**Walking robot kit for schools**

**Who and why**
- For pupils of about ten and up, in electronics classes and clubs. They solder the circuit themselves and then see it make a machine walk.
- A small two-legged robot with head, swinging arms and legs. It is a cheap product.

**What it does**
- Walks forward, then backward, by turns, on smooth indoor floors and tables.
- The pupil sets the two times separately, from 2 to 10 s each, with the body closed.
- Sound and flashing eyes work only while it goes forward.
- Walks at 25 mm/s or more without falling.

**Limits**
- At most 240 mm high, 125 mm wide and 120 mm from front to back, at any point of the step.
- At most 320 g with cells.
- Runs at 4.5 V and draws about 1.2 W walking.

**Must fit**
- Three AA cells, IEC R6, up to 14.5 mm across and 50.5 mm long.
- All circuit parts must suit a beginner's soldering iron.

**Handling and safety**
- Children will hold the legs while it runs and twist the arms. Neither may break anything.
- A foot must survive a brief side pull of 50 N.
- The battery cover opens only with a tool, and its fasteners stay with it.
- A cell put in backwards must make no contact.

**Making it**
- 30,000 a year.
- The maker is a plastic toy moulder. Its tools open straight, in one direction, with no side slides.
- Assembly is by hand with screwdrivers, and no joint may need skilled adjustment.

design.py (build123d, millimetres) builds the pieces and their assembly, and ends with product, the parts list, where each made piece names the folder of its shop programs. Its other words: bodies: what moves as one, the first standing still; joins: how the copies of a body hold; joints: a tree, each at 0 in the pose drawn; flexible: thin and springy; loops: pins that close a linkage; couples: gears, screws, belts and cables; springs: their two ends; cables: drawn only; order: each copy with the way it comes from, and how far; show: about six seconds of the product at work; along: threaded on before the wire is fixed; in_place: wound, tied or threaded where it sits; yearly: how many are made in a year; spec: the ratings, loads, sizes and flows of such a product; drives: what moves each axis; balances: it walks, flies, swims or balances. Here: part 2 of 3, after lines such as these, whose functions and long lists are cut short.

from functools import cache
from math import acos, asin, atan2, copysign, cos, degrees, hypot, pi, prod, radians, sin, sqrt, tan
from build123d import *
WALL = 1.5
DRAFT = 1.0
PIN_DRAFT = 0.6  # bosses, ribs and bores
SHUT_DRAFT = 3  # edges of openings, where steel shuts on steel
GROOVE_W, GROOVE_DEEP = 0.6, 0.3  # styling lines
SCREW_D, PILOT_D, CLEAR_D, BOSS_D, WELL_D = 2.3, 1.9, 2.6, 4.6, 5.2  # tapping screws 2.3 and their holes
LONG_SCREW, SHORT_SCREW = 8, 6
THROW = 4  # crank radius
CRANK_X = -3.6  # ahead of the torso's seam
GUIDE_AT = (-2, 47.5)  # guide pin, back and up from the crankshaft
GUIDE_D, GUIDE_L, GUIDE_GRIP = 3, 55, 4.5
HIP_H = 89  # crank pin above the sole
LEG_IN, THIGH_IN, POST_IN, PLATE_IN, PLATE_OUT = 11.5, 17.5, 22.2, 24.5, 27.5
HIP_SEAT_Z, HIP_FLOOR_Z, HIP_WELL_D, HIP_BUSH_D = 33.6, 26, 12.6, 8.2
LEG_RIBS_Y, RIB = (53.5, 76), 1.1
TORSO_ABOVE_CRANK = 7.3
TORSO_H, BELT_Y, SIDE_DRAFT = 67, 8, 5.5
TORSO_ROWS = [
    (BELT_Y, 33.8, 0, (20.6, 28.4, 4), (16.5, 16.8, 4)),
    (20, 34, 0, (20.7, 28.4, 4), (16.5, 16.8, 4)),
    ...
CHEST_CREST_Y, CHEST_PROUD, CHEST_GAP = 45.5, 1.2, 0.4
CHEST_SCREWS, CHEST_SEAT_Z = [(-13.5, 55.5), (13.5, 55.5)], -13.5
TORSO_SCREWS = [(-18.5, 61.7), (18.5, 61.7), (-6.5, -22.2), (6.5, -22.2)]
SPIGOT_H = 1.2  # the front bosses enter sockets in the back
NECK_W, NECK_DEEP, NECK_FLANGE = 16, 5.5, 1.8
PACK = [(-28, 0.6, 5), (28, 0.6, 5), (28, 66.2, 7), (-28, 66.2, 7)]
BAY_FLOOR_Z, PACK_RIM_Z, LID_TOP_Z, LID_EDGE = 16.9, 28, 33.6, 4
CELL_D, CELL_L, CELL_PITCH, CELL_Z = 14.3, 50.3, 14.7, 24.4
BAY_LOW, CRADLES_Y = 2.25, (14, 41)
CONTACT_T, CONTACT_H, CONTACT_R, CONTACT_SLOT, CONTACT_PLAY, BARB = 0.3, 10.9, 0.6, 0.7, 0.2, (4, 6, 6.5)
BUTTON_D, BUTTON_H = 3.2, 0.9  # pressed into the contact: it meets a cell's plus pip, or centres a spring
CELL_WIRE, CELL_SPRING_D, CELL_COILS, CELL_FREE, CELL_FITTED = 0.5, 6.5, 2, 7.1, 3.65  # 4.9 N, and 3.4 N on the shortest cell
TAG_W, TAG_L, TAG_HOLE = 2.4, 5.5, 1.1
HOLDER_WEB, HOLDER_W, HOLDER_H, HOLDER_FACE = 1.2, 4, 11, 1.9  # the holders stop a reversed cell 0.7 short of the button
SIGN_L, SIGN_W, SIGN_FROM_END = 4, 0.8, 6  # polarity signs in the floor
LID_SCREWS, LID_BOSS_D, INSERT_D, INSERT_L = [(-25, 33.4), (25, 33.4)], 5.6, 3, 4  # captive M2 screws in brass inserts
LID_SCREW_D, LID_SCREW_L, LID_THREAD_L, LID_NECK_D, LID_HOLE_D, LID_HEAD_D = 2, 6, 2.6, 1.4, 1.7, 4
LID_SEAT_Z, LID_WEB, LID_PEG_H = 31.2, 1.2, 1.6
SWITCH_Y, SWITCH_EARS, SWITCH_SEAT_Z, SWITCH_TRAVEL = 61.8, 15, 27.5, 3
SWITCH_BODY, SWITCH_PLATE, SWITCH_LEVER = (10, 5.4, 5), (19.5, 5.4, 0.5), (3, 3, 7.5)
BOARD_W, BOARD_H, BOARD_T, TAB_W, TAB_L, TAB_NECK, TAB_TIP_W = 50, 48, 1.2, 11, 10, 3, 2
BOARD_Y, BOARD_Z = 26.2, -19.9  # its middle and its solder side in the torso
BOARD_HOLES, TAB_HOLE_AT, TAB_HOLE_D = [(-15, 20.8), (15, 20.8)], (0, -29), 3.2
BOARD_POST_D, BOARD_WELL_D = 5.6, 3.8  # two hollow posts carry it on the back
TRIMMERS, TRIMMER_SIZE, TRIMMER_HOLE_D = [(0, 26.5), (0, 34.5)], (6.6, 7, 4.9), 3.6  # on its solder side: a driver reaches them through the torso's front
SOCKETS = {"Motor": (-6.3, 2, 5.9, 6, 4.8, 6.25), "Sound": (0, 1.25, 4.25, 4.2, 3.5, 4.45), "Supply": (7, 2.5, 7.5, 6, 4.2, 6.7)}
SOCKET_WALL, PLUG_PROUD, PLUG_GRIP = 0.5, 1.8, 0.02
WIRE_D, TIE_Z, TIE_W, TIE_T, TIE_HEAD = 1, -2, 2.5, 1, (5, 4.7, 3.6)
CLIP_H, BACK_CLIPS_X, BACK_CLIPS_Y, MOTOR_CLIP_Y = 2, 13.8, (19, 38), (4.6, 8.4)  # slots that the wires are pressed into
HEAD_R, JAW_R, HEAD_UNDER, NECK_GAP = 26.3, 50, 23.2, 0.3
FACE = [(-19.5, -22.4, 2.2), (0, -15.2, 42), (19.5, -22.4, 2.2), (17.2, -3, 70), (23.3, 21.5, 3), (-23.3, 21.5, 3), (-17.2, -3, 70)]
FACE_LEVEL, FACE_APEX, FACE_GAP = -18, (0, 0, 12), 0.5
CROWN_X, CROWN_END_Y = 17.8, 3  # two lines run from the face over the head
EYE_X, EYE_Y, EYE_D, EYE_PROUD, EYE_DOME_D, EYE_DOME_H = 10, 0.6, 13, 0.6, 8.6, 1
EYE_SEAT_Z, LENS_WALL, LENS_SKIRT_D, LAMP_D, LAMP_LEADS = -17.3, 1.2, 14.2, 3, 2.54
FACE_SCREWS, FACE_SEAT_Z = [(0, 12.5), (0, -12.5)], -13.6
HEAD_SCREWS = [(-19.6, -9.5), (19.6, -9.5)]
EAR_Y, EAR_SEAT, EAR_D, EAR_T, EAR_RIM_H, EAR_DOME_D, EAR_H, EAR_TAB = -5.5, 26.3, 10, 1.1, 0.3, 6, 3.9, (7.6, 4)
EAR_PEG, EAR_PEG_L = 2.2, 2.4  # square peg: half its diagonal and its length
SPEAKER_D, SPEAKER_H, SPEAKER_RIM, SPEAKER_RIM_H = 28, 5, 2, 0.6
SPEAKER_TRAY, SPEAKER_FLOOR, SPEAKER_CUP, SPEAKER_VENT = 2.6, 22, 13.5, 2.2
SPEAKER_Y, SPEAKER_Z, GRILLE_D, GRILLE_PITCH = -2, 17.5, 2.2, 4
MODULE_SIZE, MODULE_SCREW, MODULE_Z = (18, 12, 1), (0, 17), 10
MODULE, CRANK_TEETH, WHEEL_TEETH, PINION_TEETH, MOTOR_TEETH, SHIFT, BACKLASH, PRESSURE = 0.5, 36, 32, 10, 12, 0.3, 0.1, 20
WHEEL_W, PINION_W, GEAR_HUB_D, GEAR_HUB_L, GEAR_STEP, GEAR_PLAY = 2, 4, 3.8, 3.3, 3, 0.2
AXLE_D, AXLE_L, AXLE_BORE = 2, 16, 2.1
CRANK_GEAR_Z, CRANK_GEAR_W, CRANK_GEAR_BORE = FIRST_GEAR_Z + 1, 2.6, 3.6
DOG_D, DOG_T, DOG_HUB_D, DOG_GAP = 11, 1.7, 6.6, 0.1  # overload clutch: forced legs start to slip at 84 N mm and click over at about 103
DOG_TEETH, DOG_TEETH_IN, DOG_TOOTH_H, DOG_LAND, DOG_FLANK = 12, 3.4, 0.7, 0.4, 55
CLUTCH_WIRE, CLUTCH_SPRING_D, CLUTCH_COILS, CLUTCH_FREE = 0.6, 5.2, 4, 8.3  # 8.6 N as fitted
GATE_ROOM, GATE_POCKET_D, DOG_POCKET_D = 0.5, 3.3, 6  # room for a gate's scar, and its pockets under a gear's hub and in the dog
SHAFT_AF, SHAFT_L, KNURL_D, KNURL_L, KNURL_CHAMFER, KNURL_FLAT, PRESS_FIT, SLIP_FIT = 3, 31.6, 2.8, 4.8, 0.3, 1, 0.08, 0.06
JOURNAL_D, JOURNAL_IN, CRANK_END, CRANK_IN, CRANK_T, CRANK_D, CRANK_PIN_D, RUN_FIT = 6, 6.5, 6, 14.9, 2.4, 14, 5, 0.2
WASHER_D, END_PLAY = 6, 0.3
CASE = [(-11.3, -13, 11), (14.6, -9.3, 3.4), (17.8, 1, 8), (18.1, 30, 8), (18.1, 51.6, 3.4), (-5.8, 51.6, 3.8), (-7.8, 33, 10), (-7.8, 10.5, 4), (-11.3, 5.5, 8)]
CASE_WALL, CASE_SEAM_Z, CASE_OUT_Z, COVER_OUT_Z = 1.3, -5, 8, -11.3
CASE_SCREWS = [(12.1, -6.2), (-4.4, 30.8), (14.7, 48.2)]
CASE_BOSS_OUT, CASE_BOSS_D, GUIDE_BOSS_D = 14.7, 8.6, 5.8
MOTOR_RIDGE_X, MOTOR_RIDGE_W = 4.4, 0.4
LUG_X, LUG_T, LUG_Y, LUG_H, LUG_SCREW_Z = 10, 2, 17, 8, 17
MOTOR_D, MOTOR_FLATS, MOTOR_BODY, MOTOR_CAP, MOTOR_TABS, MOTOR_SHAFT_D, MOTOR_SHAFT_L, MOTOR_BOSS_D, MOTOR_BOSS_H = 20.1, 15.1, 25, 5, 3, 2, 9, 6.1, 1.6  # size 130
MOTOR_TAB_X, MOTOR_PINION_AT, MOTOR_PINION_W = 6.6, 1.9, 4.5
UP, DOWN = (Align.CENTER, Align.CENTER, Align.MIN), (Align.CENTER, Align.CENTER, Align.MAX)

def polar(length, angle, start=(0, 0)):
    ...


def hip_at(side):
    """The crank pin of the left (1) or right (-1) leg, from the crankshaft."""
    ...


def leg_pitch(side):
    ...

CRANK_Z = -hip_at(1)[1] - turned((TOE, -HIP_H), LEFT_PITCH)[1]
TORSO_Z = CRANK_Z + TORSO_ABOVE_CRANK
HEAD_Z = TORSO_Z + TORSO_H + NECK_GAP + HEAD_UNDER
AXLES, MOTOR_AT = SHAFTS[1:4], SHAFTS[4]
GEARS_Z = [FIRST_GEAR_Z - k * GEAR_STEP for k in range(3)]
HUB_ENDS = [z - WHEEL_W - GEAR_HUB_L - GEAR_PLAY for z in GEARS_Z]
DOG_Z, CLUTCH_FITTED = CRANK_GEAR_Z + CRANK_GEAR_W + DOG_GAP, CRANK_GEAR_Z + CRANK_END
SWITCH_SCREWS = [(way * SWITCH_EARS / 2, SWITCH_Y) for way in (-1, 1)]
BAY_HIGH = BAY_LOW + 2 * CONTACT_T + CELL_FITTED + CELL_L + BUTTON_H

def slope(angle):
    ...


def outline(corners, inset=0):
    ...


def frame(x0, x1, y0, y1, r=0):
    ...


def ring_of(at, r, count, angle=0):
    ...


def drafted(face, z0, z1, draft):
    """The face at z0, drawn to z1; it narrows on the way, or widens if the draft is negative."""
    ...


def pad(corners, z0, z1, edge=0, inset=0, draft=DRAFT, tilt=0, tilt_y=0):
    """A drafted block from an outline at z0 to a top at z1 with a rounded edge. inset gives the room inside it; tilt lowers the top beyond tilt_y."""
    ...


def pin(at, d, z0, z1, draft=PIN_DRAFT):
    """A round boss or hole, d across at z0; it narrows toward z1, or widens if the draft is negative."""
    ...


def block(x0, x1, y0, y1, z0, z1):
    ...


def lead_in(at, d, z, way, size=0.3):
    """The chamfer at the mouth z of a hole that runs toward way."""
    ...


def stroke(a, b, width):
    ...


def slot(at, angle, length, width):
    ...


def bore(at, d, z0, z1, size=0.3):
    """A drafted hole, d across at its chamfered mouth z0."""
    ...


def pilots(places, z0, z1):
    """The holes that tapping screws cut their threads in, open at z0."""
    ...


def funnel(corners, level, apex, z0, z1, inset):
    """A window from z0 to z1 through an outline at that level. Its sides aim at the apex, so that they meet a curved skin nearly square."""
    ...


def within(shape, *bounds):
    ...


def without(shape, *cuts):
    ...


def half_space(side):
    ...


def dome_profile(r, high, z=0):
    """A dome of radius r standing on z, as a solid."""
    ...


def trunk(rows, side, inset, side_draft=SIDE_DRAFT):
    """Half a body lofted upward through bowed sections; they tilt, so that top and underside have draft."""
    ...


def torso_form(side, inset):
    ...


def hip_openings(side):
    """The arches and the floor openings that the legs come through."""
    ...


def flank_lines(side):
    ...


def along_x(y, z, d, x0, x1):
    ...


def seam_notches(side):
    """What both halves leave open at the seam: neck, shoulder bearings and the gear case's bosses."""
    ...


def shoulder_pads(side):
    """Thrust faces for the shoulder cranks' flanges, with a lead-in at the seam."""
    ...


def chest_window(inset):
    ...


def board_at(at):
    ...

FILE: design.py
@cache
def chest_form(inset):
    """The chest's swell: it steps out at its lower edge, and runs out toward the neck."""
    low, above = TORSO_ROWS[3], TORSO_ROWS[4:]

    def swollen(row, proud):
        y, half, lean, (corner, middle, r), back = row
        return y, half, lean, (corner + 0.6 * proud, middle + proud, r), back

    crest = swollen((CHEST_CREST_Y, 33.15, 0, (20.4, 28, 6.5), low[4]), CHEST_PROUD)
    rows = [crest, *[swollen(row, CHEST_PROUD * (TORSO_H - row[0]) / (TORSO_H - CHEST_CREST_Y)) for row in above]]
    with BuildPart() as form:
        add(trunk([swollen((low[0] - 1, *low[1:]), -0.3), crest], -1, inset - 0.1))
        add(trunk(rows, -1, inset - 0.1))
    return form.part


@cache
def make_chest_panel():
    with BuildPart() as panel:
        add(within(chest_form(0), chest_window(0)))
        add(trunk(TORSO_ROWS, -1, WALL - 0.2), mode=Mode.SUBTRACT)
        add(within(Compound([pin(at, BOSS_D, CHEST_SEAT_Z, -30, -PIN_DRAFT) for at in CHEST_SCREWS]), trunk(TORSO_ROWS, -1, WALL / 2)))
        add(pilots(CHEST_SCREWS, CHEST_SEAT_Z, CHEST_SEAT_Z - 8), mode=Mode.SUBTRACT)
    return panel.part


def case_lugs():
    """Where the gear case's lugs are screwed to the back."""
    return [(way * LUG_SCREW_Z, LUG_Y - TORSO_ABOVE_CRANK) for way in (-1, 1)]


# The cells: (x, 1 if the plus end is up). The contacts: (x of the middle, on the upper wall, cells that it touches)
CELLS = [(-CELL_PITCH, 1), (0, -1), (CELL_PITCH, 1)]
CONTACTS = [(-CELL_PITCH / 2, False, 2), (CELL_PITCH / 2, True, 2), (CELL_PITCH, False, 1), (-CELL_PITCH, True, 1)]


def contact_width(cells):
    return cells * CELL_PITCH - HOLDER_WEB


def minus_wall(way):
    return BAY_LOW if way > 0 else BAY_HIGH


def bay_form():
    return drafted(outline(PACK, WALL), PACK_RIM_Z, BAY_FLOOR_Z, PIN_DRAFT)


def torso_wells(inset):
    """Cored from the bay: the screws' wells, and the hollows of the board's posts."""
    wells = [pin(at, WELL_D + 2 * inset, SPIGOT_H + WALL - inset, BAY_FLOOR_Z + 0.1, -PIN_DRAFT) for at in TORSO_SCREWS]
    return wells + [pin(board_at(at), BOARD_WELL_D + 2 * inset, BAY_FLOOR_Z + 0.1, BOARD_Z + SHORT_SCREW + 2.8 - inset) for at in BOARD_HOLES]


def screw_sockets(places):
    """In a back half: the socket for the front half's boss, and the screw's hole."""
    return [pin(at, BOSS_D + 0.2, SPIGOT_H, -1, -5).fuse(pin(at, CLEAR_D, 0, 5, 0)).solid() for at in places]


def floor_holes():
    """Through the bay's floor: for the switch's pins and the contacts' tags."""
    z = BAY_FLOOR_Z - 2, BAY_FLOOR_Z + 0.1
    tags = [(x, BAY_HIGH - 1 if upper else BAY_LOW) for x, upper, cells in CONTACTS if cells == 1]
    return [
        block(-4.8, 4.8, SWITCH_Y - 2.5, SWITCH_Y + 2.5, *z),
        *[block(x - TAG_W / 2 - 0.3, x + TAG_W / 2 + 0.3, y, y + 1, *z) for x, y in tags],
    ]


def polarity_signs():
    """A minus and a plus under each cell, sunk into the floor."""
    bars = []
    for x, way in CELLS:
        minus, plus = minus_wall(way) + way * SIGN_FROM_END, minus_wall(-way) - way * SIGN_FROM_END
        bars += [*[stroke((x - SIGN_L / 2, y), (x + SIGN_L / 2, y), SIGN_W) for y in (minus, plus)], stroke((x, plus - SIGN_L / 2), (x, plus + SIGN_L / 2), SIGN_W)]
    return [pad(bar, BAY_FLOOR_Z, BAY_FLOOR_Z - GROOVE_DEEP, draft=10) for bar in bars]


def bay_fittings():
    """End wall, contact holders, cradles and bosses in the battery bay."""
    top, root = BAY_FLOOR_Z + HOLDER_H, BAY_FLOOR_Z - 0.2
    ribs = [frame(-27, 27, BAY_HIGH + HOLDER_H * slope(PIN_DRAFT), BAY_HIGH + HOLDER_WEB)]
    for wall, way in ((BAY_LOW, 1), (BAY_HIGH, -1)):
        for place in (-1.5, -0.5, 0.5, 1.5):  # T-ribs hold the contacts' edges; a bridge passes behind one that has no web
            x = place * CELL_PITCH
            ribs.append(frame(x - HOLDER_W / 2, x + HOLDER_W / 2, wall + way * (CONTACT_SLOT + 0.15), wall + way * HOLDER_FACE))
            if place != -way / 2:
                ribs.append(frame(x - HOLDER_WEB / 2, x + HOLDER_WEB / 2, wall - way * 0.5, wall + way * (HOLDER_FACE - 0.5)))
    with BuildPart() as fittings:
        add([pad(frame(-27, 27, y - RIB / 2, y + RIB / 2), CELL_Z - 2.5, root, draft=-DRAFT) for y in CRADLES_Y])
        add([Solid.make_cylinder(CELL_D / 2 + 0.15, BAY_HIGH, Plane((x, 0, CELL_Z), z_dir=(0, 1, 0))) for x, way in CELLS], mode=Mode.SUBTRACT)
        add([pad(rib, top, root, draft=-PIN_DRAFT) for rib in ribs])
        add([*[pin(at, LID_BOSS_D, PACK_RIM_Z, root, -PIN_DRAFT) for at in LID_SCREWS], *[pin(at, BOSS_D, SWITCH_SEAT_Z, root, -PIN_DRAFT) for at in SWITCH_SCREWS]])
        add([pad(frame(x - WALL, x + WALL, BAY_HIGH + RIB / 2, PACK[2][1] - WALL / 2), SWITCH_SEAT_Z, root, draft=-PIN_DRAFT) for x, y in SWITCH_SCREWS])  # ties to both walls
    return fittings.part


def wire_clip(x, y0, y1, tip, root, wires=1):
    """Cheeks along y, with a slot for each wire."""
    middles = [x + (k - wires / 2) * (WIRE_D + RIB) for k in range(wires + 1)]
    return [pad(frame(u - RIB / 2, u + RIB / 2, y0, y1), tip, root, draft=-PIN_DRAFT) for u in middles]


@cache
def make_torso_back():
    mid_wall, lug_z, board_z = torso_form(1, WALL / 2), CRANK_X + LUG_X + LUG_T, BOARD_Z + BOARD_T
    with BuildPart() as inside:
        add(shoulder_pads(1))
        add([pin(at, WELL_D + 2.4, 0, BAY_FLOOR_Z, -PIN_DRAFT) for at in TORSO_SCREWS])
        add([pad(frame(x - WALL, x + WALL, y, TORSO_H), 0, BAY_FLOOR_Z, draft=-PIN_DRAFT) for x, y in TORSO_SCREWS[:2]])  # ties to the top
        add([pin(at, BOSS_D, lug_z, BAY_FLOOR_Z, -DRAFT) for at in case_lugs()])
        add([cheek for y in BACK_CLIPS_Y for cheek in wire_clip(BACK_CLIPS_X, y - 2, y + 2, BAY_FLOOR_Z - WALL - CLIP_H, BAY_FLOOR_Z)])
        add(mid_wall, mode=Mode.INTERSECT)
        add([pin(board_at(at), BOARD_POST_D, board_z, BAY_FLOOR_Z - WALL / 2, -PIN_DRAFT) for at in BOARD_HOLES])
    with BuildPart() as shell:
        add([torso_form(1, 0), pad(PACK, PACK_RIM_Z, 9, draft=-PIN_DRAFT)])
        add(half_space(-1), mode=Mode.SUBTRACT)
        add(flank_lines(1), mode=Mode.SUBTRACT)
        add(torso_form(1, WALL), mode=Mode.SUBTRACT)
        add(inside.part)
        add(bay_form(), mode=Mode.SUBTRACT)
        add(bay_fittings())
        add([hip_openings(1), *seam_notches(1), *floor_holes(), *polarity_signs()], mode=Mode.SUBTRACT)
        add([*torso_wells(0), *screw_sockets(TORSO_SCREWS)], mode=Mode.SUBTRACT)
        add([*pilots(case_lugs(), lug_z, BAY_FLOOR_Z - 1.4), *pilots(map(board_at, BOARD_HOLES), board_z, board_z + SHORT_SCREW), *pilots(SWITCH_SCREWS, SWITCH_SEAT_Z, BAY_FLOOR_Z + 2)], mode=Mode.SUBTRACT)
        add([pin(at, INSERT_D, PACK_RIM_Z, PACK_RIM_Z - INSERT_L, 0).fuse(pin(at, INSERT_D - 0.4, PACK_RIM_Z - 1, BAY_FLOOR_Z + 1)).solid() for at in LID_SCREWS], mode=Mode.SUBTRACT)
    return shell.part


def lid_scallops(inset):
    return [drafted(slot((x + copysign(3, x), y), 0, 6, LID_HEAD_D + 0.6 + 2 * inset), LID_SEAT_Z - inset, LID_TOP_Z + 1, -2) for x, y in LID_SCREWS]


def make_battery_lid():
    """Each screw's thread is driven through the lid's narrow hole once; after that it hangs there by its neck."""
    inner = PACK[1][0] - WALL
    with BuildPart() as lid:
        add(pad(PACK, PACK_RIM_Z, LID_TOP_Z, LID_EDGE))
        add(lid_scallops(0), mode=Mode.SUBTRACT)
        add(without(pad(PACK, PACK_RIM_Z - 1, LID_TOP_Z, LID_EDGE, WALL), lid_scallops(LID_WEB)), mode=Mode.SUBTRACT)
        add([pin(at, BOSS_D, PACK_RIM_Z, LID_SEAT_Z - LID_WEB / 2, -DRAFT) for at in LID_SCREWS])
        for y in CRADLES_Y:  # ribs keep the cells down
            add(pad(frame(-21, 21, y - RIB / 2, y + RIB / 2), CELL_Z + CELL_D / 2 + 0.2, LID_TOP_Z - 1, draft=-5))
        ends = [(x + way * (contact_width(cells) / 2 - 1), BAY_HIGH if upper else BAY_LOW) for x, upper, cells in CONTACTS for way in (-1, 1)]
        ribs = [frame(x - RIB / 2, x + RIB / 2, y - 1.3, y + 1.3) for x, y in ends]  # these shut the contacts in
        pegs = [(copysign(1, x), y + way * (LID_BOSS_D / 2 + 0.2 + RIB / 2)) for x, y in LID_SCREWS for way in (-1, 1)]  # these enter the bay on both sides of its bosses
        ribs += [frame(way * (inner - 3), way * (inner + 1), y - RIB / 2, y + RIB / 2) for way, y in pegs]
        add(within(Compound([pad(rib, PACK_RIM_Z, LID_TOP_Z, draft=-DRAFT) for rib in ribs]), without(pad(PACK, PACK_RIM_Z, LID_TOP_Z, LID_EDGE, 0.5), lid_scallops(0.5))))
        add([pad(frame(way * (inner - 3), way * (inner - 0.15), y - RIB / 2, y + RIB / 2), PACK_RIM_Z, PACK_RIM_Z - LID_PEG_H, draft=5) for way, y in pegs])
        add([pin(at, LID_SCREW_D + 0.4, PACK_RIM_Z, LID_SEAT_Z - LID_WEB, DRAFT).fuse(pin(at, LID_HOLE_D, PACK_RIM_Z, LID_SEAT_Z, 0)).solid() for at in LID_SCREWS], mode=Mode.SUBTRACT)
        reach = (SWITCH_LEVER[0] + SWITCH_TRAVEL + 1) / 2
        add(block(-reach, reach, SWITCH_Y - 2, SWITCH_Y + 2, PACK_RIM_Z + 1, LID_TOP_Z + 1), mode=Mode.SUBTRACT)
    return lid.part


# ---- Battery contacts: x across, y up from the bay's floor, z toward the cell
def button_places(cells):
    return [((k - (cells - 1) / 2) * CELL_PITCH, CELL_Z - BAY_FLOOR_Z) for k in range(cells)]


def contact_outline(cells, tag):
    """A barb on each edge bites into the holder."""
    half = contact_width(cells) / 2
    edge = half - CONTACT_PLAY
    right = [(TAG_W / 2, -TAG_L, 1), (TAG_W / 2, 0, CONTACT_R)] * tag + [(edge, 0, CONTACT_R), (edge, BARB[0], 0), (half, BARB[1], 0), (edge, BARB[2], 0), (edge, CONTACT_H, CONTACT_R)]
    return right + [(-x, y, r) for x, y, r in right[::-1]]


def contact(cells, tag):
    with BuildPart() as strip:
        with BuildSketch():
            add(outline(contact_outline(cells, tag)))
            if tag:
                with Locations((0, TAG_W / 2 - TAG_L)):
                    Circle(TAG_HOLE / 2, mode=Mode.SUBTRACT)
        extrude(amount=CONTACT_T)
        for z, mode in ((CONTACT_T, Mode.ADD), (0, Mode.SUBTRACT)):
            add([pin(at, BUTTON_D + 2 * BUTTON_H, z, z + BUTTON_H, 45) for at in button_places(cells)], mode=mode)
    return strip.part


def make_bridge_contact():
    return contact(2, False)


def make_end_contact():
    return contact(1, True)


def make_cell_spring():
    return coil(CELL_SPRING_D, CELL_WIRE, CELL_FITTED)


# ---- Head. side is -1 for the front half and 1 for the back
@cache
def skull(side, inset):
    r, jaw = HEAD_R - inset, JAW_R - inset
    chin = polar(jaw, -35, (HEAD_R - JAW_R, 0))
    with BuildPart() as form:
        with BuildSketch(Plane.XY.rotated((0, 90 * side, 0))):
            with BuildLine():
                CenterArc((0, 0), r, 0, 90)
                RadiusArc((r, 0), chin, jaw)
                Polyline(chin, (0, chin[1]), (0, r))
            make_face()
        revolve(axis=Axis.Y)
        split(bisect_by=Plane((0, inset - HEAD_UNDER, 0), z_dir=(0, 1, -side * slope(DRAFT))))
    return form.part


def face_window(inset):
    return funnel(FACE, FACE_LEVEL, FACE_APEX, -3, -28, inset)


def eyes():
    return [(way * EYE_X, EYE_Y) for way in (-1, 1)]


def face_recess(inset):
    """The seat of the face panel, with the wells for its bosses and the lenses; a larger one for an inset."""
    with BuildPart() as recess:
        add(without(face_window(-FACE_GAP - inset), skull(-1, WALL - 0.1 + inset)))
        add([pin(at, WELL_D + 2 * inset, FACE_SEAT_Z + inset, -29, -DRAFT) for at in FACE_SCREWS])
        add([pin(at, LENS_SKIRT_D + 2 * (GATE_ROOM + inset), EYE_SEAT_Z + inset, -29, -DRAFT) for at in eyes()])
    return recess.part


def neck(side):
    """Half of the rectangular neck, with the flange that the torso traps."""
    under = -HEAD_UNDER - NECK_GAP - WALL - 0.3
    with BuildPart() as part:
        add(pad(frame(-NECK_W / 2, NECK_W / 2, under - 1, -HEAD_UNDER + 1), 0, side * NECK_DEEP, draft=SHUT_DRAFT))
        add(pad(frame(-NECK_W / 2 - NECK_FLANGE, NECK_W / 2 + NECK_FLANGE, under - WALL, under), 0, side * (NECK_DEEP + NECK_FLANGE), draft=PIN_DRAFT))
    return part.part


def neck_way(side):
    """The wires' way through the neck."""
    return pad(frame(-NECK_W / 2 + WALL, NECK_W / 2 - WALL, -HEAD_UNDER - 6, -HEAD_UNDER + 2.5), 0, side * (NECK_DEEP - WALL), draft=SHUT_DRAFT)


def ear_notch():
    """The square holes for the ears' pegs, half in each shell."""
    with BuildPart() as notch:
        with BuildSketch(Plane.YZ):
            with Locations((EAR_Y, 0)):
                RegularPolygon(EAR_PEG + 0.05, 4)
        extrude(amount=2 * HEAD_R, both=True)
    return notch.part


def head_half(side, recess=()):
    """The shell with its neck, crown lines and ear seats."""
    line_r, line_out = 0.9, HEAD_R + 0.9 - 0.25
    line_x = CROWN_X * line_out / HEAD_R
    with BuildPart() as half:
        add(skull(side, 0))
        add(half_space(-side), mode=Mode.SUBTRACT)
        for way in (-1, 1):
            ring = Solid.make_torus(sqrt(line_out**2 - line_x**2), line_r, Plane((way * line_x, 0, 0), x_dir=(0, 0, -side), z_dir=(1, 0, 0)))
            add(ring.split(Plane(origin=(0, CROWN_END_Y, 0), z_dir=(0, 1, side * slope(DRAFT)))), mode=Mode.SUBTRACT)
            seat = Solid.make_cone(EAR_D / 2 + 1, EAR_D / 2 + 0.2, 3, Plane((way * (EAR_SEAT - 3), EAR_Y, 0), x_dir=(0, 0, -side), z_dir=(way, 0, 0)))
            add(seat.split(Plane((way * EAR_SEAT, 0, 0), z_dir=(-way, 0, -side * slope(DRAFT)))))
        add(half_space(-side), mode=Mode.SUBTRACT)
        add(neck(side))
        add(without(skull(side, WALL), *recess), mode=Mode.SUBTRACT)
        add(neck_way(side), mode=Mode.SUBTRACT)
        add(ear_notch(), mode=Mode.SUBTRACT)
    return half.part


def head_bosses(side, d, z):
    """The screw bosses, each tied to the wall by a rib."""
    with BuildPart() as bosses:
        for x, y in HEAD_SCREWS:
            add(pin((x, y), d, z, side * 25, -PIN_DRAFT))
            add(pad(frame(x, x + copysign(8, x), y - RIB / 2, y + RIB / 2), side * 0.5, side * 25, draft=-PIN_DRAFT))
        add(skull(side, WALL / 2), mode=Mode.INTERSECT)
    return bosses.part

@cache
def make_head_front():
    with BuildPart() as shell:
        add(head_half(-1, [face_recess(WALL)]))
        add(head_bosses(-1, BOSS_D, SPIGOT_H))
        add(face_recess(0), mode=Mode.SUBTRACT)
        add([pin(at, CLEAR_D, FACE_SEAT_Z - 1, FACE_SEAT_Z + 2, 0) for at in FACE_SCREWS], mode=Mode.SUBTRACT)
        add([pin(at, LAMP_D + 0.1, EYE_SEAT_Z - 1, EYE_SEAT_Z + 2, 0) for at in eyes()], mode=Mode.SUBTRACT)
        add(pilots(HEAD_SCREWS, SPIGOT_H, -12), mode=Mode.SUBTRACT)
    return shell.part


def head_wells(inset):
    return [pin(at, WELL_D + 2 * inset, SPIGOT_H + WALL - inset, 28, -PIN_DRAFT) for at in HEAD_SCREWS]


@cache
def make_head_back():
    centre = (0, SPEAKER_Y)
    with BuildPart() as inside:
        add(pin(centre, SPEAKER_D + 2.6, SPEAKER_Z - 1.6, HEAD_R, -DRAFT))  # the speaker's ring
        add(pin(centre, SPEAKER_D + 0.2, SPEAKER_Z, SPEAKER_Z - 2, -5), mode=Mode.SUBTRACT)
        add(pin(centre, SPEAKER_D - 1.8, SPEAKER_Z, HEAD_R + 1, DRAFT), mode=Mode.SUBTRACT)
        add(pin(MODULE_SCREW, BOSS_D, MODULE_Z, HEAD_R, -DRAFT))
        add(skull(1, WALL / 2), mode=Mode.INTERSECT)
    with BuildPart() as shell:
        add(head_half(1))
        add(head_bosses(1, WELL_D + 2.4, 0))
        add(inside.part)
        add([*head_wells(0), *screw_sockets(HEAD_SCREWS), *pilots([MODULE_SCREW], MODULE_Z, MODULE_Z + 7)], mode=Mode.SUBTRACT)
        grille = [centre, *[polar(ring * GRILLE_PITCH, k * 60 / ring, centre) for ring in (1, 2) for k in range(6 * ring)]]
        add([pin(at, GRILLE_D, SPEAKER_Z + 2, HEAD_R + 1, 0) for at in grille], mode=Mode.SUBTRACT)
    return shell.part


@cache
def make_face_panel():
    with BuildPart() as panel:
        add(within(skull(-1, 0), face_window(0)))
        add(skull(-1, WALL - 0.2), mode=Mode.SUBTRACT)
        add(within(Compound([pin(at, BOSS_D, FACE_SEAT_Z, -28, -PIN_DRAFT) for at in FACE_SCREWS]), skull(-1, WALL / 2)))
        add([pin(at, EYE_D, EYE_SEAT_Z, -30) for at in eyes()], mode=Mode.SUBTRACT)
        add(pilots(FACE_SCREWS, FACE_SEAT_Z, FACE_SEAT_Z - 7.3), mode=Mode.SUBTRACT)
    return panel.part


def lens_form(inset, d=EYE_D - 0.2, proud=EYE_PROUD):
    """A plug on its seat at z = 0; its top follows the face, which falls away toward +x."""
    with BuildPart() as form:
        add(pin((0, 0), d - 2 * inset, -inset, 12))
        with Locations((-EYE_X, 0, EYE_SEAT_Z)):
            Sphere(HEAD_R + proud - inset, mode=Mode.INTERSECT, rotation=(90, 0, 90))
    return form.part


def make_eye_lens():
    """A clear cup with a ringed dome. The face panel holds it by the slanted shoulder of its skirt."""
    top = HEAD_R + EYE_PROUD
    with BuildPart() as lens:
        add([lens_form(0), lens_form(0, LENS_SKIRT_D, 0.1 - WALL)])
        with Locations(Location((-EYE_X, 0, EYE_SEAT_Z), (0, degrees(asin(EYE_X / HEAD_R)), 0))):
            add(dome_profile(EYE_DOME_D / 2 + 0.6, EYE_DOME_H + 0.3, top - 0.7))
            add(dome_profile(EYE_DOME_D / 4 + 0.4, 0.8, top + 0.2))
            with Locations((0, 0, top - 0.75)):
                Torus(EYE_D / 2 - 1.2, 0.45)
        chamfer(lens.edges().group_by(Axis.Z)[0], 0.3)
        add(lens_form(LENS_WALL), mode=Mode.SUBTRACT)
    return lens.part


def make_ear_cap():
    """A rimmed disc with a dome and a tab toward +x, on a square peg."""
    with BuildPart() as ear:
        add(pad((0, 0, EAR_D / 2), 0, EAR_T, 0.4, draft=5))
        add(pad(frame(3, EAR_TAB[0], -EAR_TAB[1] / 2, EAR_TAB[1] / 2, 0.6), 0, EAR_T - 0.1, draft=5))
        add(without(pin((0, 0), EAR_D - 1, EAR_T, EAR_T + EAR_RIM_H, 10), pin((0, 0), EAR_D - 2.6, EAR_T, EAR_H, -10)))
        add(dome_profile(EAR_DOME_D / 2, EAR_H - EAR_T, EAR_T))
        add(drafted(outline(ring_of((0, 0), EAR_PEG, 4)), 0, -EAR_PEG_L, PIN_DRAFT))
        add(pin((0, 0), 1.2, -EAR_PEG_L, EAR_H - 1.6, 0), mode=Mode.SUBTRACT)
    return ear.part


# ---- Drive
def gear_outline(teeth, shift):
    """Involute teeth, the first on +x."""
    pitch = MODULE * teeth / 2
    base, root, tip = pitch * cos(radians(PRESSURE)), pitch - MODULE * (1.25 - shift), pitch + MODULE * (1 + shift - 0.2 * (shift > 0))
    involute = lambda angle: tan(angle) - angle
    half = (MODULE * (pi / 2 + 2 * shift * slope(PRESSURE)) - BACKLASH / 2) / (2 * pitch) + involute(radians(PRESSURE))
    flank = lambda r: degrees(half - involute(acos(min(base / r, 1))))
    start = max(base, root)
    radii = (start, (start + tip) / 2, tip)
    edges = []
    for k in range(teeth):
        at, following = k * 360 / teeth, (k + 1) * 360 / teeth
        edges += [Edge.make_three_point_arc(*[polar(r, at + way * flank(r)) for r in radii]) for way in (-1, 1)]
        edges.append(Edge.make_line(polar(tip, at - flank(tip)), polar(tip, at + flank(tip))))
        gap = [polar(r, a) for r, a in ((start, at + flank(start)), (root, at + flank(start)), (root, following - flank(start)), (start, following - flank(start)))]
        edges += [Edge.make_line(a, b) for a, b in zip(gap, gap[1:]) if a != b]
    return Face(Wire(edges))


def hexagon(across):
    return outline(ring_of((0, 0), across / sqrt(3), 6))


def make_compound_gear():
    """The wheel lies below z = 0 and the pinion above."""
    with BuildPart() as gear:
        extrude(gear_outline(WHEEL_TEETH, -SHIFT), WHEEL_W, dir=(0, 0, -1))
        extrude(gear_outline(PINION_TEETH, SHIFT), PINION_W, dir=(0, 0, 1))
        add(pin((0, 0), GEAR_HUB_D, -WHEEL_W, -WHEEL_W - GEAR_HUB_L))
        add([pin((0, 0), AXLE_BORE, -WHEEL_W / 2, -WHEEL_W - GEAR_HUB_L, 0), pin((0, 0), AXLE_BORE, -WHEEL_W / 2, PINION_W, -PIN_DRAFT)], mode=Mode.SUBTRACT)
    return gear.part


def dog_tooth(high, r0, r1):
    """A radial ridge that hangs below z = 0; a higher one has the same flanks."""
    root = DOG_LAND / 2 + DOG_TOOTH_H / slope(DOG_FLANK)
    tip = root - high / slope(DOG_FLANK)
    with BuildPart() as tooth:
        with BuildSketch(Plane.YZ.offset(r0)):
            Polygon((-root, 0), (-tip, -high), (tip, -high), (root, 0), align=None)
        extrude(amount=r1 - r0)
    return tooth.part


def make_crank_gear():
    """Loose on the shaft. The spring holds its notched face on the dog's teeth; under overload it backs off and clicks over."""
    notch = dog_tooth(DOG_TOOTH_H + 0.1, DOG_TEETH_IN - 0.2, DOG_D / 2 + 0.1)
    with BuildPart() as gear:
        extrude(gear_outline(CRANK_TEETH, -SHIFT), CRANK_GEAR_W, dir=(0, 0, 1))
        with Locations((0, 0, CRANK_GEAR_W + DOG_GAP)), PolarLocations(0, DOG_TEETH):
            add(notch, mode=Mode.SUBTRACT)
        add([pin((0, 0), CRANK_GEAR_BORE, 0, CRANK_GEAR_W, 0), lead_in((0, 0), CRANK_GEAR_BORE, CRANK_GEAR_W, -1)], mode=Mode.SUBTRACT)
    return gear.part


def make_clutch_dog():
    """Keyed by the hexagon; its hub stands on the left crank."""
    tooth, end = dog_tooth(DOG_TOOTH_H, DOG_TEETH_IN, DOG_D / 2 - 0.2), CRANK_END - DOG_Z
    with BuildPart() as dog:
        add([pin((0, 0), DOG_D, 0, DOG_T, 2), pin((0, 0), DOG_HUB_D, DOG_T, end, 2)])
        with PolarLocations(0, DOG_TEETH):
            add(tooth)
        extrude(hexagon(SHAFT_AF + SLIP_FIT), end, dir=(0, 0, 1), mode=Mode.SUBTRACT)
        add([lead_in((0, 0), SHAFT_AF, end, -1, 0.4), pin((0, 0), DOG_POCKET_D, 0, GATE_ROOM, DRAFT)], mode=Mode.SUBTRACT)
    return dog.part


def coil(outer, wire_d, length):
    with BuildPart() as spring:
        Cylinder(outer / 2, length, align=UP)
        Cylinder(outer / 2 - wire_d, length, align=UP, mode=Mode.SUBTRACT)
    return spring.part


def make_clutch_spring():
    return coil(CLUTCH_SPRING_D, CLUTCH_WIRE, CLUTCH_FITTED)


def make_motor_pinion():
    with BuildPart() as gear:
        extrude(gear_outline(MOTOR_TEETH, SHIFT), MOTOR_PINION_W, dir=(0, 0, 1))
        Cylinder((MOTOR_SHAFT_D - PRESS_FIT) / 2, MOTOR_PINION_W, align=UP, mode=Mode.SUBTRACT)
        add(lead_in((0, 0), MOTOR_SHAFT_D - PRESS_FIT, 0, 1), mode=Mode.SUBTRACT)
    return gear.part


def make_crankshaft():
    """The hexagon drives dog and cranks. The knurled ends keep the cranks on, and their flats let them go on only opposed."""
    with BuildPart() as shaft:
        Cylinder(KNURL_D / 2, SHAFT_L)
        chamfer(shaft.edges().filter_by(GeomType.CIRCLE), KNURL_CHAMFER)
        add(block(-KNURL_D, KNURL_D, KNURL_FLAT, KNURL_D, -SHAFT_L, SHAFT_L), mode=Mode.SUBTRACT)
        extrude(hexagon(SHAFT_AF), SHAFT_L / 2 - KNURL_L, both=True)
    return shaft.part


def make_crank():
    """The hub is the journal; the pin stands on +x, and the bore's flat on +y."""
    at, face, end, step = (THROW, 0), CRANK_IN + CRANK_T, HIP_FLOOR_Z + END_PLAY, SHAFT_L / 2 - KNURL_L + 0.5
    seat = without(pin((0, 0), KNURL_D - PRESS_FIT, step, SHAFT_L / 2, 0), block(-KNURL_D, KNURL_D, KNURL_FLAT, KNURL_D, 0, SHAFT_L))
    with BuildPart() as crank:
        add(pin((0, 0), CRANK_D, CRANK_IN, face, 2))
        add(pin((0, 0), JOURNAL_D, CRANK_IN, CRANK_END))
        add(pin(at, CRANK_PIN_D, face, end))
        chamfer(crank.edges().group_by(Axis.Z)[0] + crank.edges().group_by(Axis.Z)[-1], 0.3)
        add([drafted(hexagon(SHAFT_AF), step, CRANK_END, -PIN_DRAFT), seat], mode=Mode.SUBTRACT)
        add(lead_in((0, 0), SHAFT_AF, CRANK_END, 1, 0.4), mode=Mode.SUBTRACT)
        add(pilots([at], end, face), mode=Mode.SUBTRACT)
    return crank.part


def motor_outline(more=0):
    with BuildSketch() as can:
        Circle(MOTOR_D / 2 + more)
        Rectangle(2 * MOTOR_D, MOTOR_FLATS + 2 * more, mode=Mode.INTERSECT)
    return can.face()


def motor_cup(more, z0, z1, draft):
    return drafted(motor_outline(more).moved(Pos(*MOTOR_AT)), z0, z1, draft)


MOTOR_END_Z, MOTOR_RIB_Z = CASE_SEAM_Z + MOTOR_BODY + 0.1, GEARS_Z[2] + PINION_W + 0.6
CUP_END_Z = MOTOR_END_Z + CASE_WALL
AXLES_Z = [z - (WHEEL_W + GEAR_HUB_L - PINION_W) / 2 for z in GEARS_Z]


def motor_ribs():
    """They carry the cup's walls on toward the motor's face; the front one runs into the case's wall."""
    x, y = MOTOR_AT
    flats = [frame(x - 5.5, x + 5.5, y + way * MOTOR_FLATS / 2, y + way * (MOTOR_FLATS / 2 + 1.5)) for way in (-1, 1)]
    return [*flats, frame(x - MOTOR_D / 2 - 2.8, x - MOTOR_D / 2, y - RIB / 2, y + RIB / 2)]


def motor_ridges():
    """Six narrow, straight ridges in the drafted cup touch the can on its flats and sides, so that the first mesh keeps its centres."""
    (x, y), z = MOTOR_AT, (MOTOR_RIB_Z, MOTOR_END_Z)
    across = [stroke((u, y - MOTOR_FLATS / 2 - 0.5), (u, y + MOTOR_FLATS / 2 + 0.5), MOTOR_RIDGE_W) for u in (x - MOTOR_RIDGE_X, x + MOTOR_RIDGE_X)]
    along = stroke((x - MOTOR_D / 2 - 0.5, y), (x + MOTOR_D / 2 + 0.5, y), MOTOR_RIDGE_W)
    with BuildPart() as ridges:
        add([pad(ridge, *z, draft=-PIN_DRAFT) for ridge in (*across, along)])
        add([motor_cup(0, *z, 0), motor_cup(0.3, MOTOR_RIB_Z, MOTOR_RIB_Z + 1, 25)], mode=Mode.SUBTRACT)
    return ridges.part


def case_form(inset):
    """The deep half of the gear case as a solid; with an inset, the room inside it."""
    with BuildPart() as form:
        add(pad(CASE, CASE_SEAM_Z, CASE_OUT_Z, inset=inset, draft=PIN_DRAFT))
        add(motor_cup(CASE_WALL + 0.05 - inset, CUP_END_Z - inset, CASE_OUT_Z - 2, -PIN_DRAFT))
    return form.part


def cover_form(inset):
    pinion_end = CASE_SEAM_Z - MOTOR_SHAFT_L - 0.5 - CASE_WALL
    with BuildPart() as form:
        add(pad(CASE, CASE_SEAM_Z, COVER_OUT_Z, 0.8, inset, PIN_DRAFT))
        add(pin(MOTOR_AT, 8.2 + 2 * (CASE_WALL - inset), COVER_OUT_Z + 2, pinion_end + inset, DRAFT))
    return form.part


def lug(z0, way):
    """A slotted foot for the screw into the torso's back."""
    with BuildPart() as foot:
        add(pad(frame(LUG_X + 0.03, LUG_X + LUG_T - 0.03, LUG_Y - LUG_H / 2, LUG_Y + LUG_H / 2), way * (LUG_SCREW_Z + 2.6), z0, draft=-PIN_DRAFT))
        add(along_x(LUG_Y, way * LUG_SCREW_Z, CLEAR_D, LUG_X - 1, LUG_X + LUG_T + 1), mode=Mode.SUBTRACT)
        add(pad(frame(LUG_X - 1, LUG_X + LUG_T + 1, LUG_Y - CLEAR_D / 2, LUG_Y + CLEAR_D / 2), way * LUG_SCREW_Z, way * (LUG_SCREW_Z + 3), draft=-2), mode=Mode.SUBTRACT)
    return foot.part


def shaft_bosses(z0, way):
    """The crank's bearing and the guide pin's post, outside the case's wall at z0."""
    return [pin((0, 0), CASE_BOSS_D, way * CASE_BOSS_OUT, z0, -PIN_DRAFT), pin(GUIDE_AT, GUIDE_BOSS_D, way * (PLATE_IN - END_PLAY), z0, -PIN_DRAFT)]


def shaft_bores(way):
    """In the case (1) or the cover (-1)."""
    return [
        bore((0, 0), JOURNAL_D + RUN_FIT, way * CASE_BOSS_OUT, way * (JOURNAL_IN - 1)),
        pin(GUIDE_AT, GUIDE_D + SLIP_FIT, way * (PLATE_IN - GUIDE_GRIP), way * PLATE_IN, -PIN_DRAFT),
        pin(GUIDE_AT, GUIDE_D + 0.14, way * (PLATE_IN - GUIDE_GRIP), CASE_SEAM_Z, -PIN_DRAFT),
        lead_in(GUIDE_AT, GUIDE_D, way * (PLATE_IN - END_PLAY), -way),
    ]


@cache
def make_gear_case():
    floor = CASE_OUT_Z - CASE_WALL
    with BuildPart() as case:
        add(case_form(0))
        add(pad(CASE, CASE_SEAM_Z - 1, CASE_OUT_Z, inset=CASE_WALL, draft=PIN_DRAFT), mode=Mode.SUBTRACT)
        add([pad(rib, MOTOR_RIB_Z, floor + 0.2, draft=-PIN_DRAFT) for rib in motor_ribs()])
        add([pin(at, BOSS_D, CASE_SEAM_Z - SPIGOT_H, floor + 0.2, -PIN_DRAFT) for at in CASE_SCREWS])
        add([pin(at, BOSS_D - 0.4, z + PINION_W + GEAR_PLAY, floor + 0.2, -PIN_DRAFT) for at, z in zip(AXLES, GEARS_Z)])
        add(pin((0, 0), CASE_BOSS_D, JOURNAL_IN, floor + 0.2, -DRAFT))
        add(shaft_bosses(CASE_OUT_Z - 0.2, 1))
        add(lug(CASE_OUT_Z - 0.2, 1))
        add(wire_clip(MOTOR_AT[0], *[MOTOR_AT[1] + y for y in MOTOR_CLIP_Y], CUP_END_Z + CLIP_H, CUP_END_Z - 0.2, 2))
        add(motor_cup(0.05, MOTOR_END_Z, CASE_SEAM_Z - 1, -PIN_DRAFT), mode=Mode.SUBTRACT)
        add(motor_ridges())
        add(pin(MOTOR_AT, MOTOR_BOSS_D + 0.1, MOTOR_END_Z - 1, MOTOR_END_Z + 3, 0), mode=Mode.SUBTRACT)
        for way in (-1, 1):  # the terminals come through
            x = MOTOR_AT[0] + way * MOTOR_TAB_X
            add(block(x - 1, x + 1, MOTOR_AT[1] - 1.8, MOTOR_AT[1] + 1.8, MOTOR_END_Z - 1, MOTOR_END_Z + 3), mode=Mode.SUBTRACT)
        add(shaft_bores(1), mode=Mode.SUBTRACT)
        for at, z, middle in zip(AXLES, GEARS_Z, AXLES_Z):
            add([pin(at, AXLE_D + SLIP_FIT, z + PINION_W, middle + AXLE_L / 2, 0), lead_in(at, AXLE_D, z + PINION_W + GEAR_PLAY, 1, 0.25)], mode=Mode.SUBTRACT)
        add(pilots(CASE_SCREWS, CASE_SEAM_Z - SPIGOT_H, floor - 0.3), mode=Mode.SUBTRACT)
    return case.part


CASE_SCREW_Z = CASE_SEAM_Z - SPIGOT_H - WALL


def cover_wells(inset):
    return [pin(at, WELL_D - 0.3 + 2 * inset, CASE_SCREW_Z + inset, COVER_OUT_Z - 1, -DRAFT) for at in CASE_SCREWS]


@cache
def make_gear_cover():
    floor = COVER_OUT_Z + CASE_WALL
    with BuildPart() as cover:
        add(cover_form(0))
        add([pin(at, 6.6 if end < floor else BOSS_D - 0.2, middle - AXLE_L / 2 - 1.4, COVER_OUT_Z + 0.2, -DRAFT) for at, end, middle in zip(AXLES, HUB_ENDS, AXLES_Z)])
        add(cover_form(CASE_WALL), mode=Mode.SUBTRACT)
        add(within(Compound([pin(at, WELL_D + 1.7, CASE_SEAM_Z, floor - 0.2, -DRAFT) for at in CASE_SCREWS]), pad(CASE, CASE_SEAM_Z, COVER_OUT_Z, inset=0.3, draft=PIN_DRAFT)))
        add([pin(at, BOSS_D - 0.4, end, floor - 0.2, -DRAFT) for at, end in zip(AXLES, HUB_ENDS) if end > floor])
        add(pin((0, 0), CASE_BOSS_D, -JOURNAL_IN, floor - 0.2, -DRAFT))
        for way in (-1, 1):  # ribs bear on the motor's face
            x = MOTOR_AT[0] + way * 7
            add(pad(frame(x - RIB / 2, x + RIB / 2, MOTOR_AT[1] - 2.5, MOTOR_AT[1] + 4), CASE_SEAM_Z - 0.05, floor - 0.2, draft=-DRAFT))
        add(shaft_bosses(COVER_OUT_Z + 0.2, -1))
        add(lug(COVER_OUT_Z + 0.2, -1))
        add(shaft_bores(-1), mode=Mode.SUBTRACT)
        add(cover_wells(0), mode=Mode.SUBTRACT)
        add([pin(at, BOSS_D + 0.2, CASE_SEAM_Z - SPIGOT_H, CASE_SEAM_Z + 1, -3) for at in CASE_SCREWS], mode=Mode.SUBTRACT)
        add([pin(at, CLEAR_D, CASE_SEAM_Z, COVER_OUT_Z, 0) for at in CASE_SCREWS], mode=Mode.SUBTRACT)
        for at, end, middle in zip(AXLES, HUB_ENDS, AXLES_Z):
            if end < floor:
                add(pin(at, GEAR_HUB_D + 0.6, end, floor + 0.1, -2), mode=Mode.SUBTRACT)
            add([pin(at, AXLE_BORE + 0.04, end + 0.1, middle - AXLE_L / 2 - 0.3, 0), lead_in(at, AXLE_D, end - GATE_ROOM, -1)], mode=Mode.SUBTRACT)
            add(pin(at, GATE_POCKET_D, end + 0.1, end - GATE_ROOM, DRAFT), mode=Mode.SUBTRACT)
    return cover.part


def board_outline():
    x, y = BOARD_W / 2, BOARD_H / 2
    right = [(TAB_TIP_W / 2, -y - TAB_L), (TAB_W / 2, -y - TAB_NECK), (TAB_W / 2, -y), (x, -y), (x, y)]
    return right + [(-u, v) for u, v in right[::-1]]


def make_main_board():
    with BuildPart() as board:
        with BuildSketch():
            Polygon(*board_outline(), align=None)
            with Locations(*BOARD_HOLES):
                Circle(CLEAR_D / 2, mode=Mode.SUBTRACT)
            with Locations(TAB_HOLE_AT):
                Circle(TAB_HOLE_D / 2, mode=Mode.SUBTRACT)
        extrude(amount=BOARD_T)
    return board.part


# ---- Bought parts
def tapping_screw(length, head_d=4.4, washer_d=0):
    """A pan head tapping screw with a cross recess; the head bears on z = 0."""
    with BuildPart() as screw:
        with BuildSketch(Plane.XZ):
            with BuildLine():
                Polyline((0, 1.9), (0, -length), (0.25, -length), (SCREW_D / 2, 1.84 - length), (SCREW_D / 2, 0), (head_d / 2, 0), (head_d / 2, 1.1))
                RadiusArc((head_d / 2, 1.1), (1.4, 1.9), -0.9)
                Line((1.4, 1.9), (0, 1.9))
            make_face()
        revolve(axis=Axis.Z)
        if washer_d:
            Cylinder(washer_d / 2, 0.6, align=UP)
        with Locations((0, 0, 1.9)):
            for angle in (0, 90):
                Box(2.4, 0.5, 2, rotation=(0, 0, angle), mode=Mode.SUBTRACT)
    return screw.part


def make_long_screw():
    return tapping_screw(LONG_SCREW)


def make_short_screw():
    return tapping_screw(SHORT_SCREW)


def make_washer_screw():
    return tapping_screw(LONG_SCREW, washer_d=WASHER_D)


def make_lid_screw():
    """A captive pan head screw: only its tip is threaded."""
    with BuildPart() as screw:
        Cylinder(LID_HEAD_D / 2, 1.6, align=UP)
        fillet(screw.edges().group_by(Axis.Z)[-1], 0.85)
        Cylinder(LID_NECK_D / 2, LID_SCREW_L, align=DOWN)
        add(pin((0, 0), LID_SCREW_D, LID_THREAD_L - LID_SCREW_L, -LID_SCREW_L, 0))
        chamfer(screw.edges().group_by(Axis.Z)[0], 0.24)
        with Locations((0, 0, 1.6)):
            for angle in (0, 90):
                Box(2.1, 0.45, 1.8, rotation=(0, 0, angle), mode=Mode.SUBTRACT)
    return screw.part


def make_lid_insert():
    with BuildPart() as insert:
        Cylinder(INSERT_D / 2, INSERT_L, align=DOWN)
        Cylinder(LID_SCREW_D / 2, INSERT_L, align=DOWN, mode=Mode.SUBTRACT)
    return insert.part


def plug_body(name, grip=0):
    """What of a plug lies in its socket: the mouth is at y = 0 and the board at z = 0. A rib on top keys it."""
    _, _, wide, long, high, _ = SOCKETS[name]
    half, end = wide / 2 - SOCKET_WALL + grip, 1 - long
    return block(-half, half, end, 0, SOCKET_WALL, high - SOCKET_WALL).fuse(block(-0.5, 0.5, end, 0, high / 2, high)).solid()


def socket_pins(name):
    _, pitch, _, _, high, row = SOCKETS[name]
    with BuildPart() as pins:
        for x in (-pitch / 2, pitch / 2):
            add([block(x - 0.16, x + 0.16, -row - 0.16, -1.2, high / 2 - 0.16, high / 2 + 0.16), block(x - 0.16, x + 0.16, -row - 0.16, -row + 0.16, 0, high / 2)])
    return pins.part


def socket(name):
    _, _, wide, long, high, _ = SOCKETS[name]
    with BuildPart() as shroud:
        add(block(-wide / 2, wide / 2, -long, 0, 0, high))
        add(plug_body(name), mode=Mode.SUBTRACT)
        add(socket_pins(name))
    return shroud.part


def plug(name):
    _, _, wide, _, high, _ = SOCKETS[name]
    with BuildPart() as housing:
        add([plug_body(name, PLUG_GRIP), block(-wide / 2, wide / 2, 0, PLUG_PROUD, SOCKET_WALL, high)])
        add(socket_pins(name), mode=Mode.SUBTRACT)
    return housing.part


def make_motor_socket():
    return socket("Motor")


def make_motor_plug():
    return plug("Motor")


def make_sound_socket():
    return socket("Sound")


def make_sound_plug():
    return plug("Sound")


def make_supply_socket():
    return socket("Supply")


def make_supply_plug():
    return plug("Supply")


TIE_POST_R = BOARD_POST_D / 2 + (TIE_Z + TIE_W / 2 - BOARD_Z - BOARD_T) * slope(PIN_DRAFT)


def make_cable_tie():
    """Closed round a board post and the two wires on its +y side; the tail is cut off."""
    r, (long, wide, high) = TIE_POST_R, TIE_HEAD
    loop = [(-r, -r, r - 0.1), (r, -r, r - 0.1), (r, r + WIRE_D, r - WIRE_D), (-r, r + WIRE_D, r - WIRE_D)]
    with BuildPart() as tie:
        with BuildSketch():
            add(outline(loop, -TIE_T))
            add(outline(loop), mode=Mode.SUBTRACT)
        extrude(amount=TIE_W / 2, both=True)
        with Locations((0, r + WIRE_D + high / 2, 0)):
            Box(long, high, wide)
    return tie.part


def dowel(d, length):
    with BuildPart() as rod:
        Cylinder(d / 2, length, align=UP)
        chamfer(rod.edges().filter_by(GeomType.CIRCLE), d / 10)
    return rod.part


def make_gear_axle():
    return dowel(AXLE_D, AXLE_L)


def make_guide_pin():
    return dowel(GUIDE_D, GUIDE_L)


def make_motor():
    with BuildPart() as motor:
        extrude(motor_outline(), MOTOR_BODY - MOTOR_CAP, dir=(0, 0, -1))
        fillet(motor.faces().sort_by(Axis.Z)[-1].edges(), 0.9)
        add(drafted(motor_outline(-0.5), MOTOR_CAP - MOTOR_BODY, -MOTOR_BODY, 0))  # end cap
        Cylinder(MOTOR_BOSS_D / 2, MOTOR_BOSS_H, align=UP)
        Cylinder(MOTOR_SHAFT_D / 2 + 0.02, 2 * MOTOR_BOSS_H + 2, mode=Mode.SUBTRACT)
        with Locations((0, 0, -MOTOR_BODY)):
            Cylinder(MOTOR_BOSS_D / 2, MOTOR_TABS / 2, align=DOWN)  # rear bearing
            with Locations((-MOTOR_TAB_X, 0), (MOTOR_TAB_X, 0)):
                Box(0.4, 2, MOTOR_TABS, align=DOWN)  # terminals
    return motor.part


def make_motor_shaft():
    with BuildPart() as shaft:
        with Locations((0, 0, MOTOR_SHAFT_L)):
            Cylinder(MOTOR_SHAFT_D / 2, MOTOR_SHAFT_L + MOTOR_BOSS_H + 0.9, align=DOWN)
        chamfer(shaft.edges().group_by(Axis.Z)[-1], 0.2)
    return shaft.part


def make_cell():
    with BuildPart() as cell:
        Cylinder(CELL_D / 2, CELL_L - 1.2, align=UP)
        chamfer(cell.edges().filter_by(GeomType.CIRCLE), 0.45)
        Cylinder(2.55, CELL_L, align=UP)
    return cell.part


SWITCH_PINS = (-2.5, 0, 2.5)


def make_switch_body():
    """The eared plate lies on z = 0, the body hangs below it."""
    with BuildPart() as body:
        Box(*SWITCH_PLATE, align=UP)
        Box(*SWITCH_BODY, align=DOWN)
        with Locations((-SWITCH_EARS / 2, 0), (SWITCH_EARS / 2, 0)):
            Cylinder(CLEAR_D / 2, 2, mode=Mode.SUBTRACT)
        Box(SWITCH_LEVER[0] + SWITCH_TRAVEL + 0.1, SWITCH_LEVER[1] + 0.1, 3, mode=Mode.SUBTRACT)
        with Locations(*[(x, 0, -SWITCH_BODY[2]) for x in SWITCH_PINS]):
            Box(0.4, 1.4, 3, align=DOWN)
    return body.part


def make_switch_lever():
    with BuildPart() as lever:
        with Locations((-SWITCH_TRAVEL / 2, 0, -1.45)):
            Box(*SWITCH_LEVER[:2], SWITCH_LEVER[2] + 1.45, align=UP)
    return lever.part


def make_trimmer():
    """It stands on z = 0; the driver's slot is on top."""
    with BuildPart() as trimmer:
        Box(*TRIMMER_SIZE, align=UP)
        with Locations((0, 0, TRIMMER_SIZE[2])):
            Box(3, 0.6, 1, mode=Mode.SUBTRACT)
    return trimmer.part


def make_eye_lamp():
    with BuildPart() as lamp:
        Cylinder(1.9, 1, align=UP)
        Cylinder(LAMP_D / 2, 5.16, align=UP)
        fillet(lamp.edges().group_by(Axis.Z)[-1], 1.45)
        with GridLocations(LAMP_LEADS, 0, 2, 1):
            Box(0.5, 0.5, 4, align=DOWN)
    return lamp.part


MODULE_PADS = [(x, -10) for x in (-7, -4.2, -1.4, 1.4, 4.2, 7)]


def make_sound_module():
    """A chip on a small board, drawn about its screw hole."""
    with BuildPart() as module:
        with Locations((0, 3 - MODULE_SIZE[1] / 2 - 2)):
            Box(MODULE_SIZE[0], MODULE_SIZE[1] + 2, MODULE_SIZE[2], align=UP)
        Cylinder(CLEAR_D / 2, 4, mode=Mode.SUBTRACT)
        with Locations((0, -5.5, 0)):
            add(dome_profile(2.6, 0.9, MODULE_SIZE[2]))
    return module.part


def make_speaker_basket():
    a, b, g = SPEAKER_D / 2 - SPEAKER_RIM - 0.8, SPEAKER_FLOOR / 2, -SPEAKER_RIM_H
    with BuildPart() as basket:
        with BuildSketch(Plane.XZ):  # 0.5 mm sheet, pressed to a tray with a flat rim
            with BuildLine():
                Polyline((0, -SPEAKER_TRAY), (b, -SPEAKER_TRAY), (a, g), (SPEAKER_D / 2, g), (SPEAKER_D / 2, g - 0.5), (a + 0.5, g - 0.5), (b + 0.4, -SPEAKER_TRAY - 0.5), (0, -SPEAKER_TRAY - 0.5), close=True)
            make_face()
        revolve(axis=Axis.Z)
        with PolarLocations((SPEAKER_CUP + SPEAKER_FLOOR) / 4, 6):
            Cylinder(SPEAKER_VENT / 2, 100, mode=Mode.SUBTRACT)
        with Locations((0, 0, -SPEAKER_H)):
            Cylinder(SPEAKER_CUP / 2, SPEAKER_H - SPEAKER_TRAY, align=(Align.CENTER, Align.CENTER, Align.MIN))  # the magnet in its cup
        fillet(basket.edges().group_by(Axis.Z)[0], 0.5)
    return basket.part


def make_speaker_cone():
    a, g, c = SPEAKER_D / 2 - SPEAKER_RIM, -SPEAKER_RIM_H, SPEAKER_CUP * 0.36
    roll, low = 0.07 * SPEAKER_D, -SPEAKER_TRAY + 0.6
    with BuildPart() as cone:
        with BuildSketch(Plane.XZ):  # rim, roll, cone and dome: one curve drawn twice, 0.25 mm apart
            with BuildLine():
                for up in (0, 0.25):
                    Line((a - 0.02, g + up), (a - 0.8, g + up))
                    ThreePointArc((a - 0.8, g + up), (a - 0.8 - roll / 2, g + up + 0.1 * roll), (a - 0.8 - roll, g + up))
                    Line((a - 0.8 - roll, g + up), (c, low + up))
                    ThreePointArc((c, low + up), (c / 2, low + up + 0.19 * c), (0, low + up + 0.25 * c))
                Line((a - 0.02, g), (a - 0.02, g + 0.25))
                Line((0, low + 0.25 * c), (0, low + 0.25 * c + 0.25))
            make_face()
        revolve(axis=Axis.Z)
    return cone.part


def make_speaker_gasket():
    with BuildPart() as gasket:
        Cylinder(SPEAKER_D / 2, SPEAKER_RIM_H, align=(Align.CENTER, Align.CENTER, Align.MAX))
        Cylinder(SPEAKER_D / 2 - SPEAKER_RIM, SPEAKER_RIM_H, align=(Align.CENTER, Align.CENTER, Align.MAX), mode=Mode.SUBTRACT)
    return gasket.part


def make_speaker_terminals():
    wide = (SPEAKER_FLOOR - SPEAKER_CUP) / 2 - 0.6
    with BuildPart() as terminals:
        with Locations((0, -(SPEAKER_FLOOR + SPEAKER_CUP) / 4, -SPEAKER_TRAY - 0.5)):
            Box(SPEAKER_CUP * 0.38, wide, 0.6, align=(Align.CENTER, Align.CENTER, Align.MAX))
        with Locations((-SPEAKER_CUP * 0.1, -(SPEAKER_FLOOR + SPEAKER_CUP) / 4, -SPEAKER_TRAY - 1.1), (SPEAKER_CUP * 0.1, -(SPEAKER_FLOOR + SPEAKER_CUP) / 4, -SPEAKER_TRAY - 1.1)):
            Cylinder(min(wide, SPEAKER_CUP * 0.2) * 0.4, 0.2, align=(Align.CENTER, Align.CENTER, Align.MAX))  # solder
    return terminals.part


# ---- Frames: x back, y to the robot's right, z up
TORSO = Location(Plane((0, 0, TORSO_Z), x_dir=(0, 1, 0), z_dir=(1, 0, 0)))
HEAD = Location(Plane((0, 0, HEAD_Z), x_dir=(0, 1, 0), z_dir=(1, 0, 0)))
DRIVE = Location(Plane((CRANK_X, 0, CRANK_Z), x_dir=(1, 0, 0), z_dir=(0, -1, 0)))
FLIP = Rot(180, 0, 0)
SIDES = (1, -1)  # left, right
MOTOR = DRIVE * Pos(*MOTOR_AT, CASE_SEAM_Z) * FLIP
SWITCH = TORSO * Pos(0, SWITCH_Y, SWITCH_SEAT_Z)
SPEAKER = HEAD * Pos(0, SPEAKER_Y, SPEAKER_Z)
SOUND = HEAD * Pos(*MODULE_SCREW, MODULE_Z) * Rot(0, 180, 0)

def outward(at, side, angle=0):
    """A frame on one of the drive's axes whose z points out of that side."""
    return DRIVE * Pos(*at) * Rot(0, 0, angle) * Rot(90 - 90 * side, 0, 0)


def leg_place(side):
    return DRIVE * Pos(*hip_at(side)) * Rot(0, 0, leg_pitch(side)) * Pos(0, -HIP_H)


def contact_place(x, upper):
    return TORSO * Location(Plane((x, BAY_HIGH if upper else BAY_LOW, BAY_FLOOR_Z), x_dir=(1 if upper else -1, 0, 0), z_dir=(0, -1 if upper else 1, 0)))


def socket_place(name):
    return TORSO * Pos(SOCKETS[name][0], BOARD_Y + BOARD_H / 2, BOARD_Z + BOARD_T)


def from_minus_wall(x, way, gap):
    """A frame on a cell's axis, so far in front of the contact at its minus end; z points to the plus end."""
    return TORSO * Pos(x, minus_wall(way) + way * (CONTACT_T + gap), CELL_Z) * Rot(-90 * way, 0, 0)


if __name__ == "__main__":
    long_screw, short_screw, washer_screw, axle, cell, lamp = make_long_screw(), make_short_screw(), make_washer_screw(), make_gear_axle(), make_cell(), make_eye_lamp()
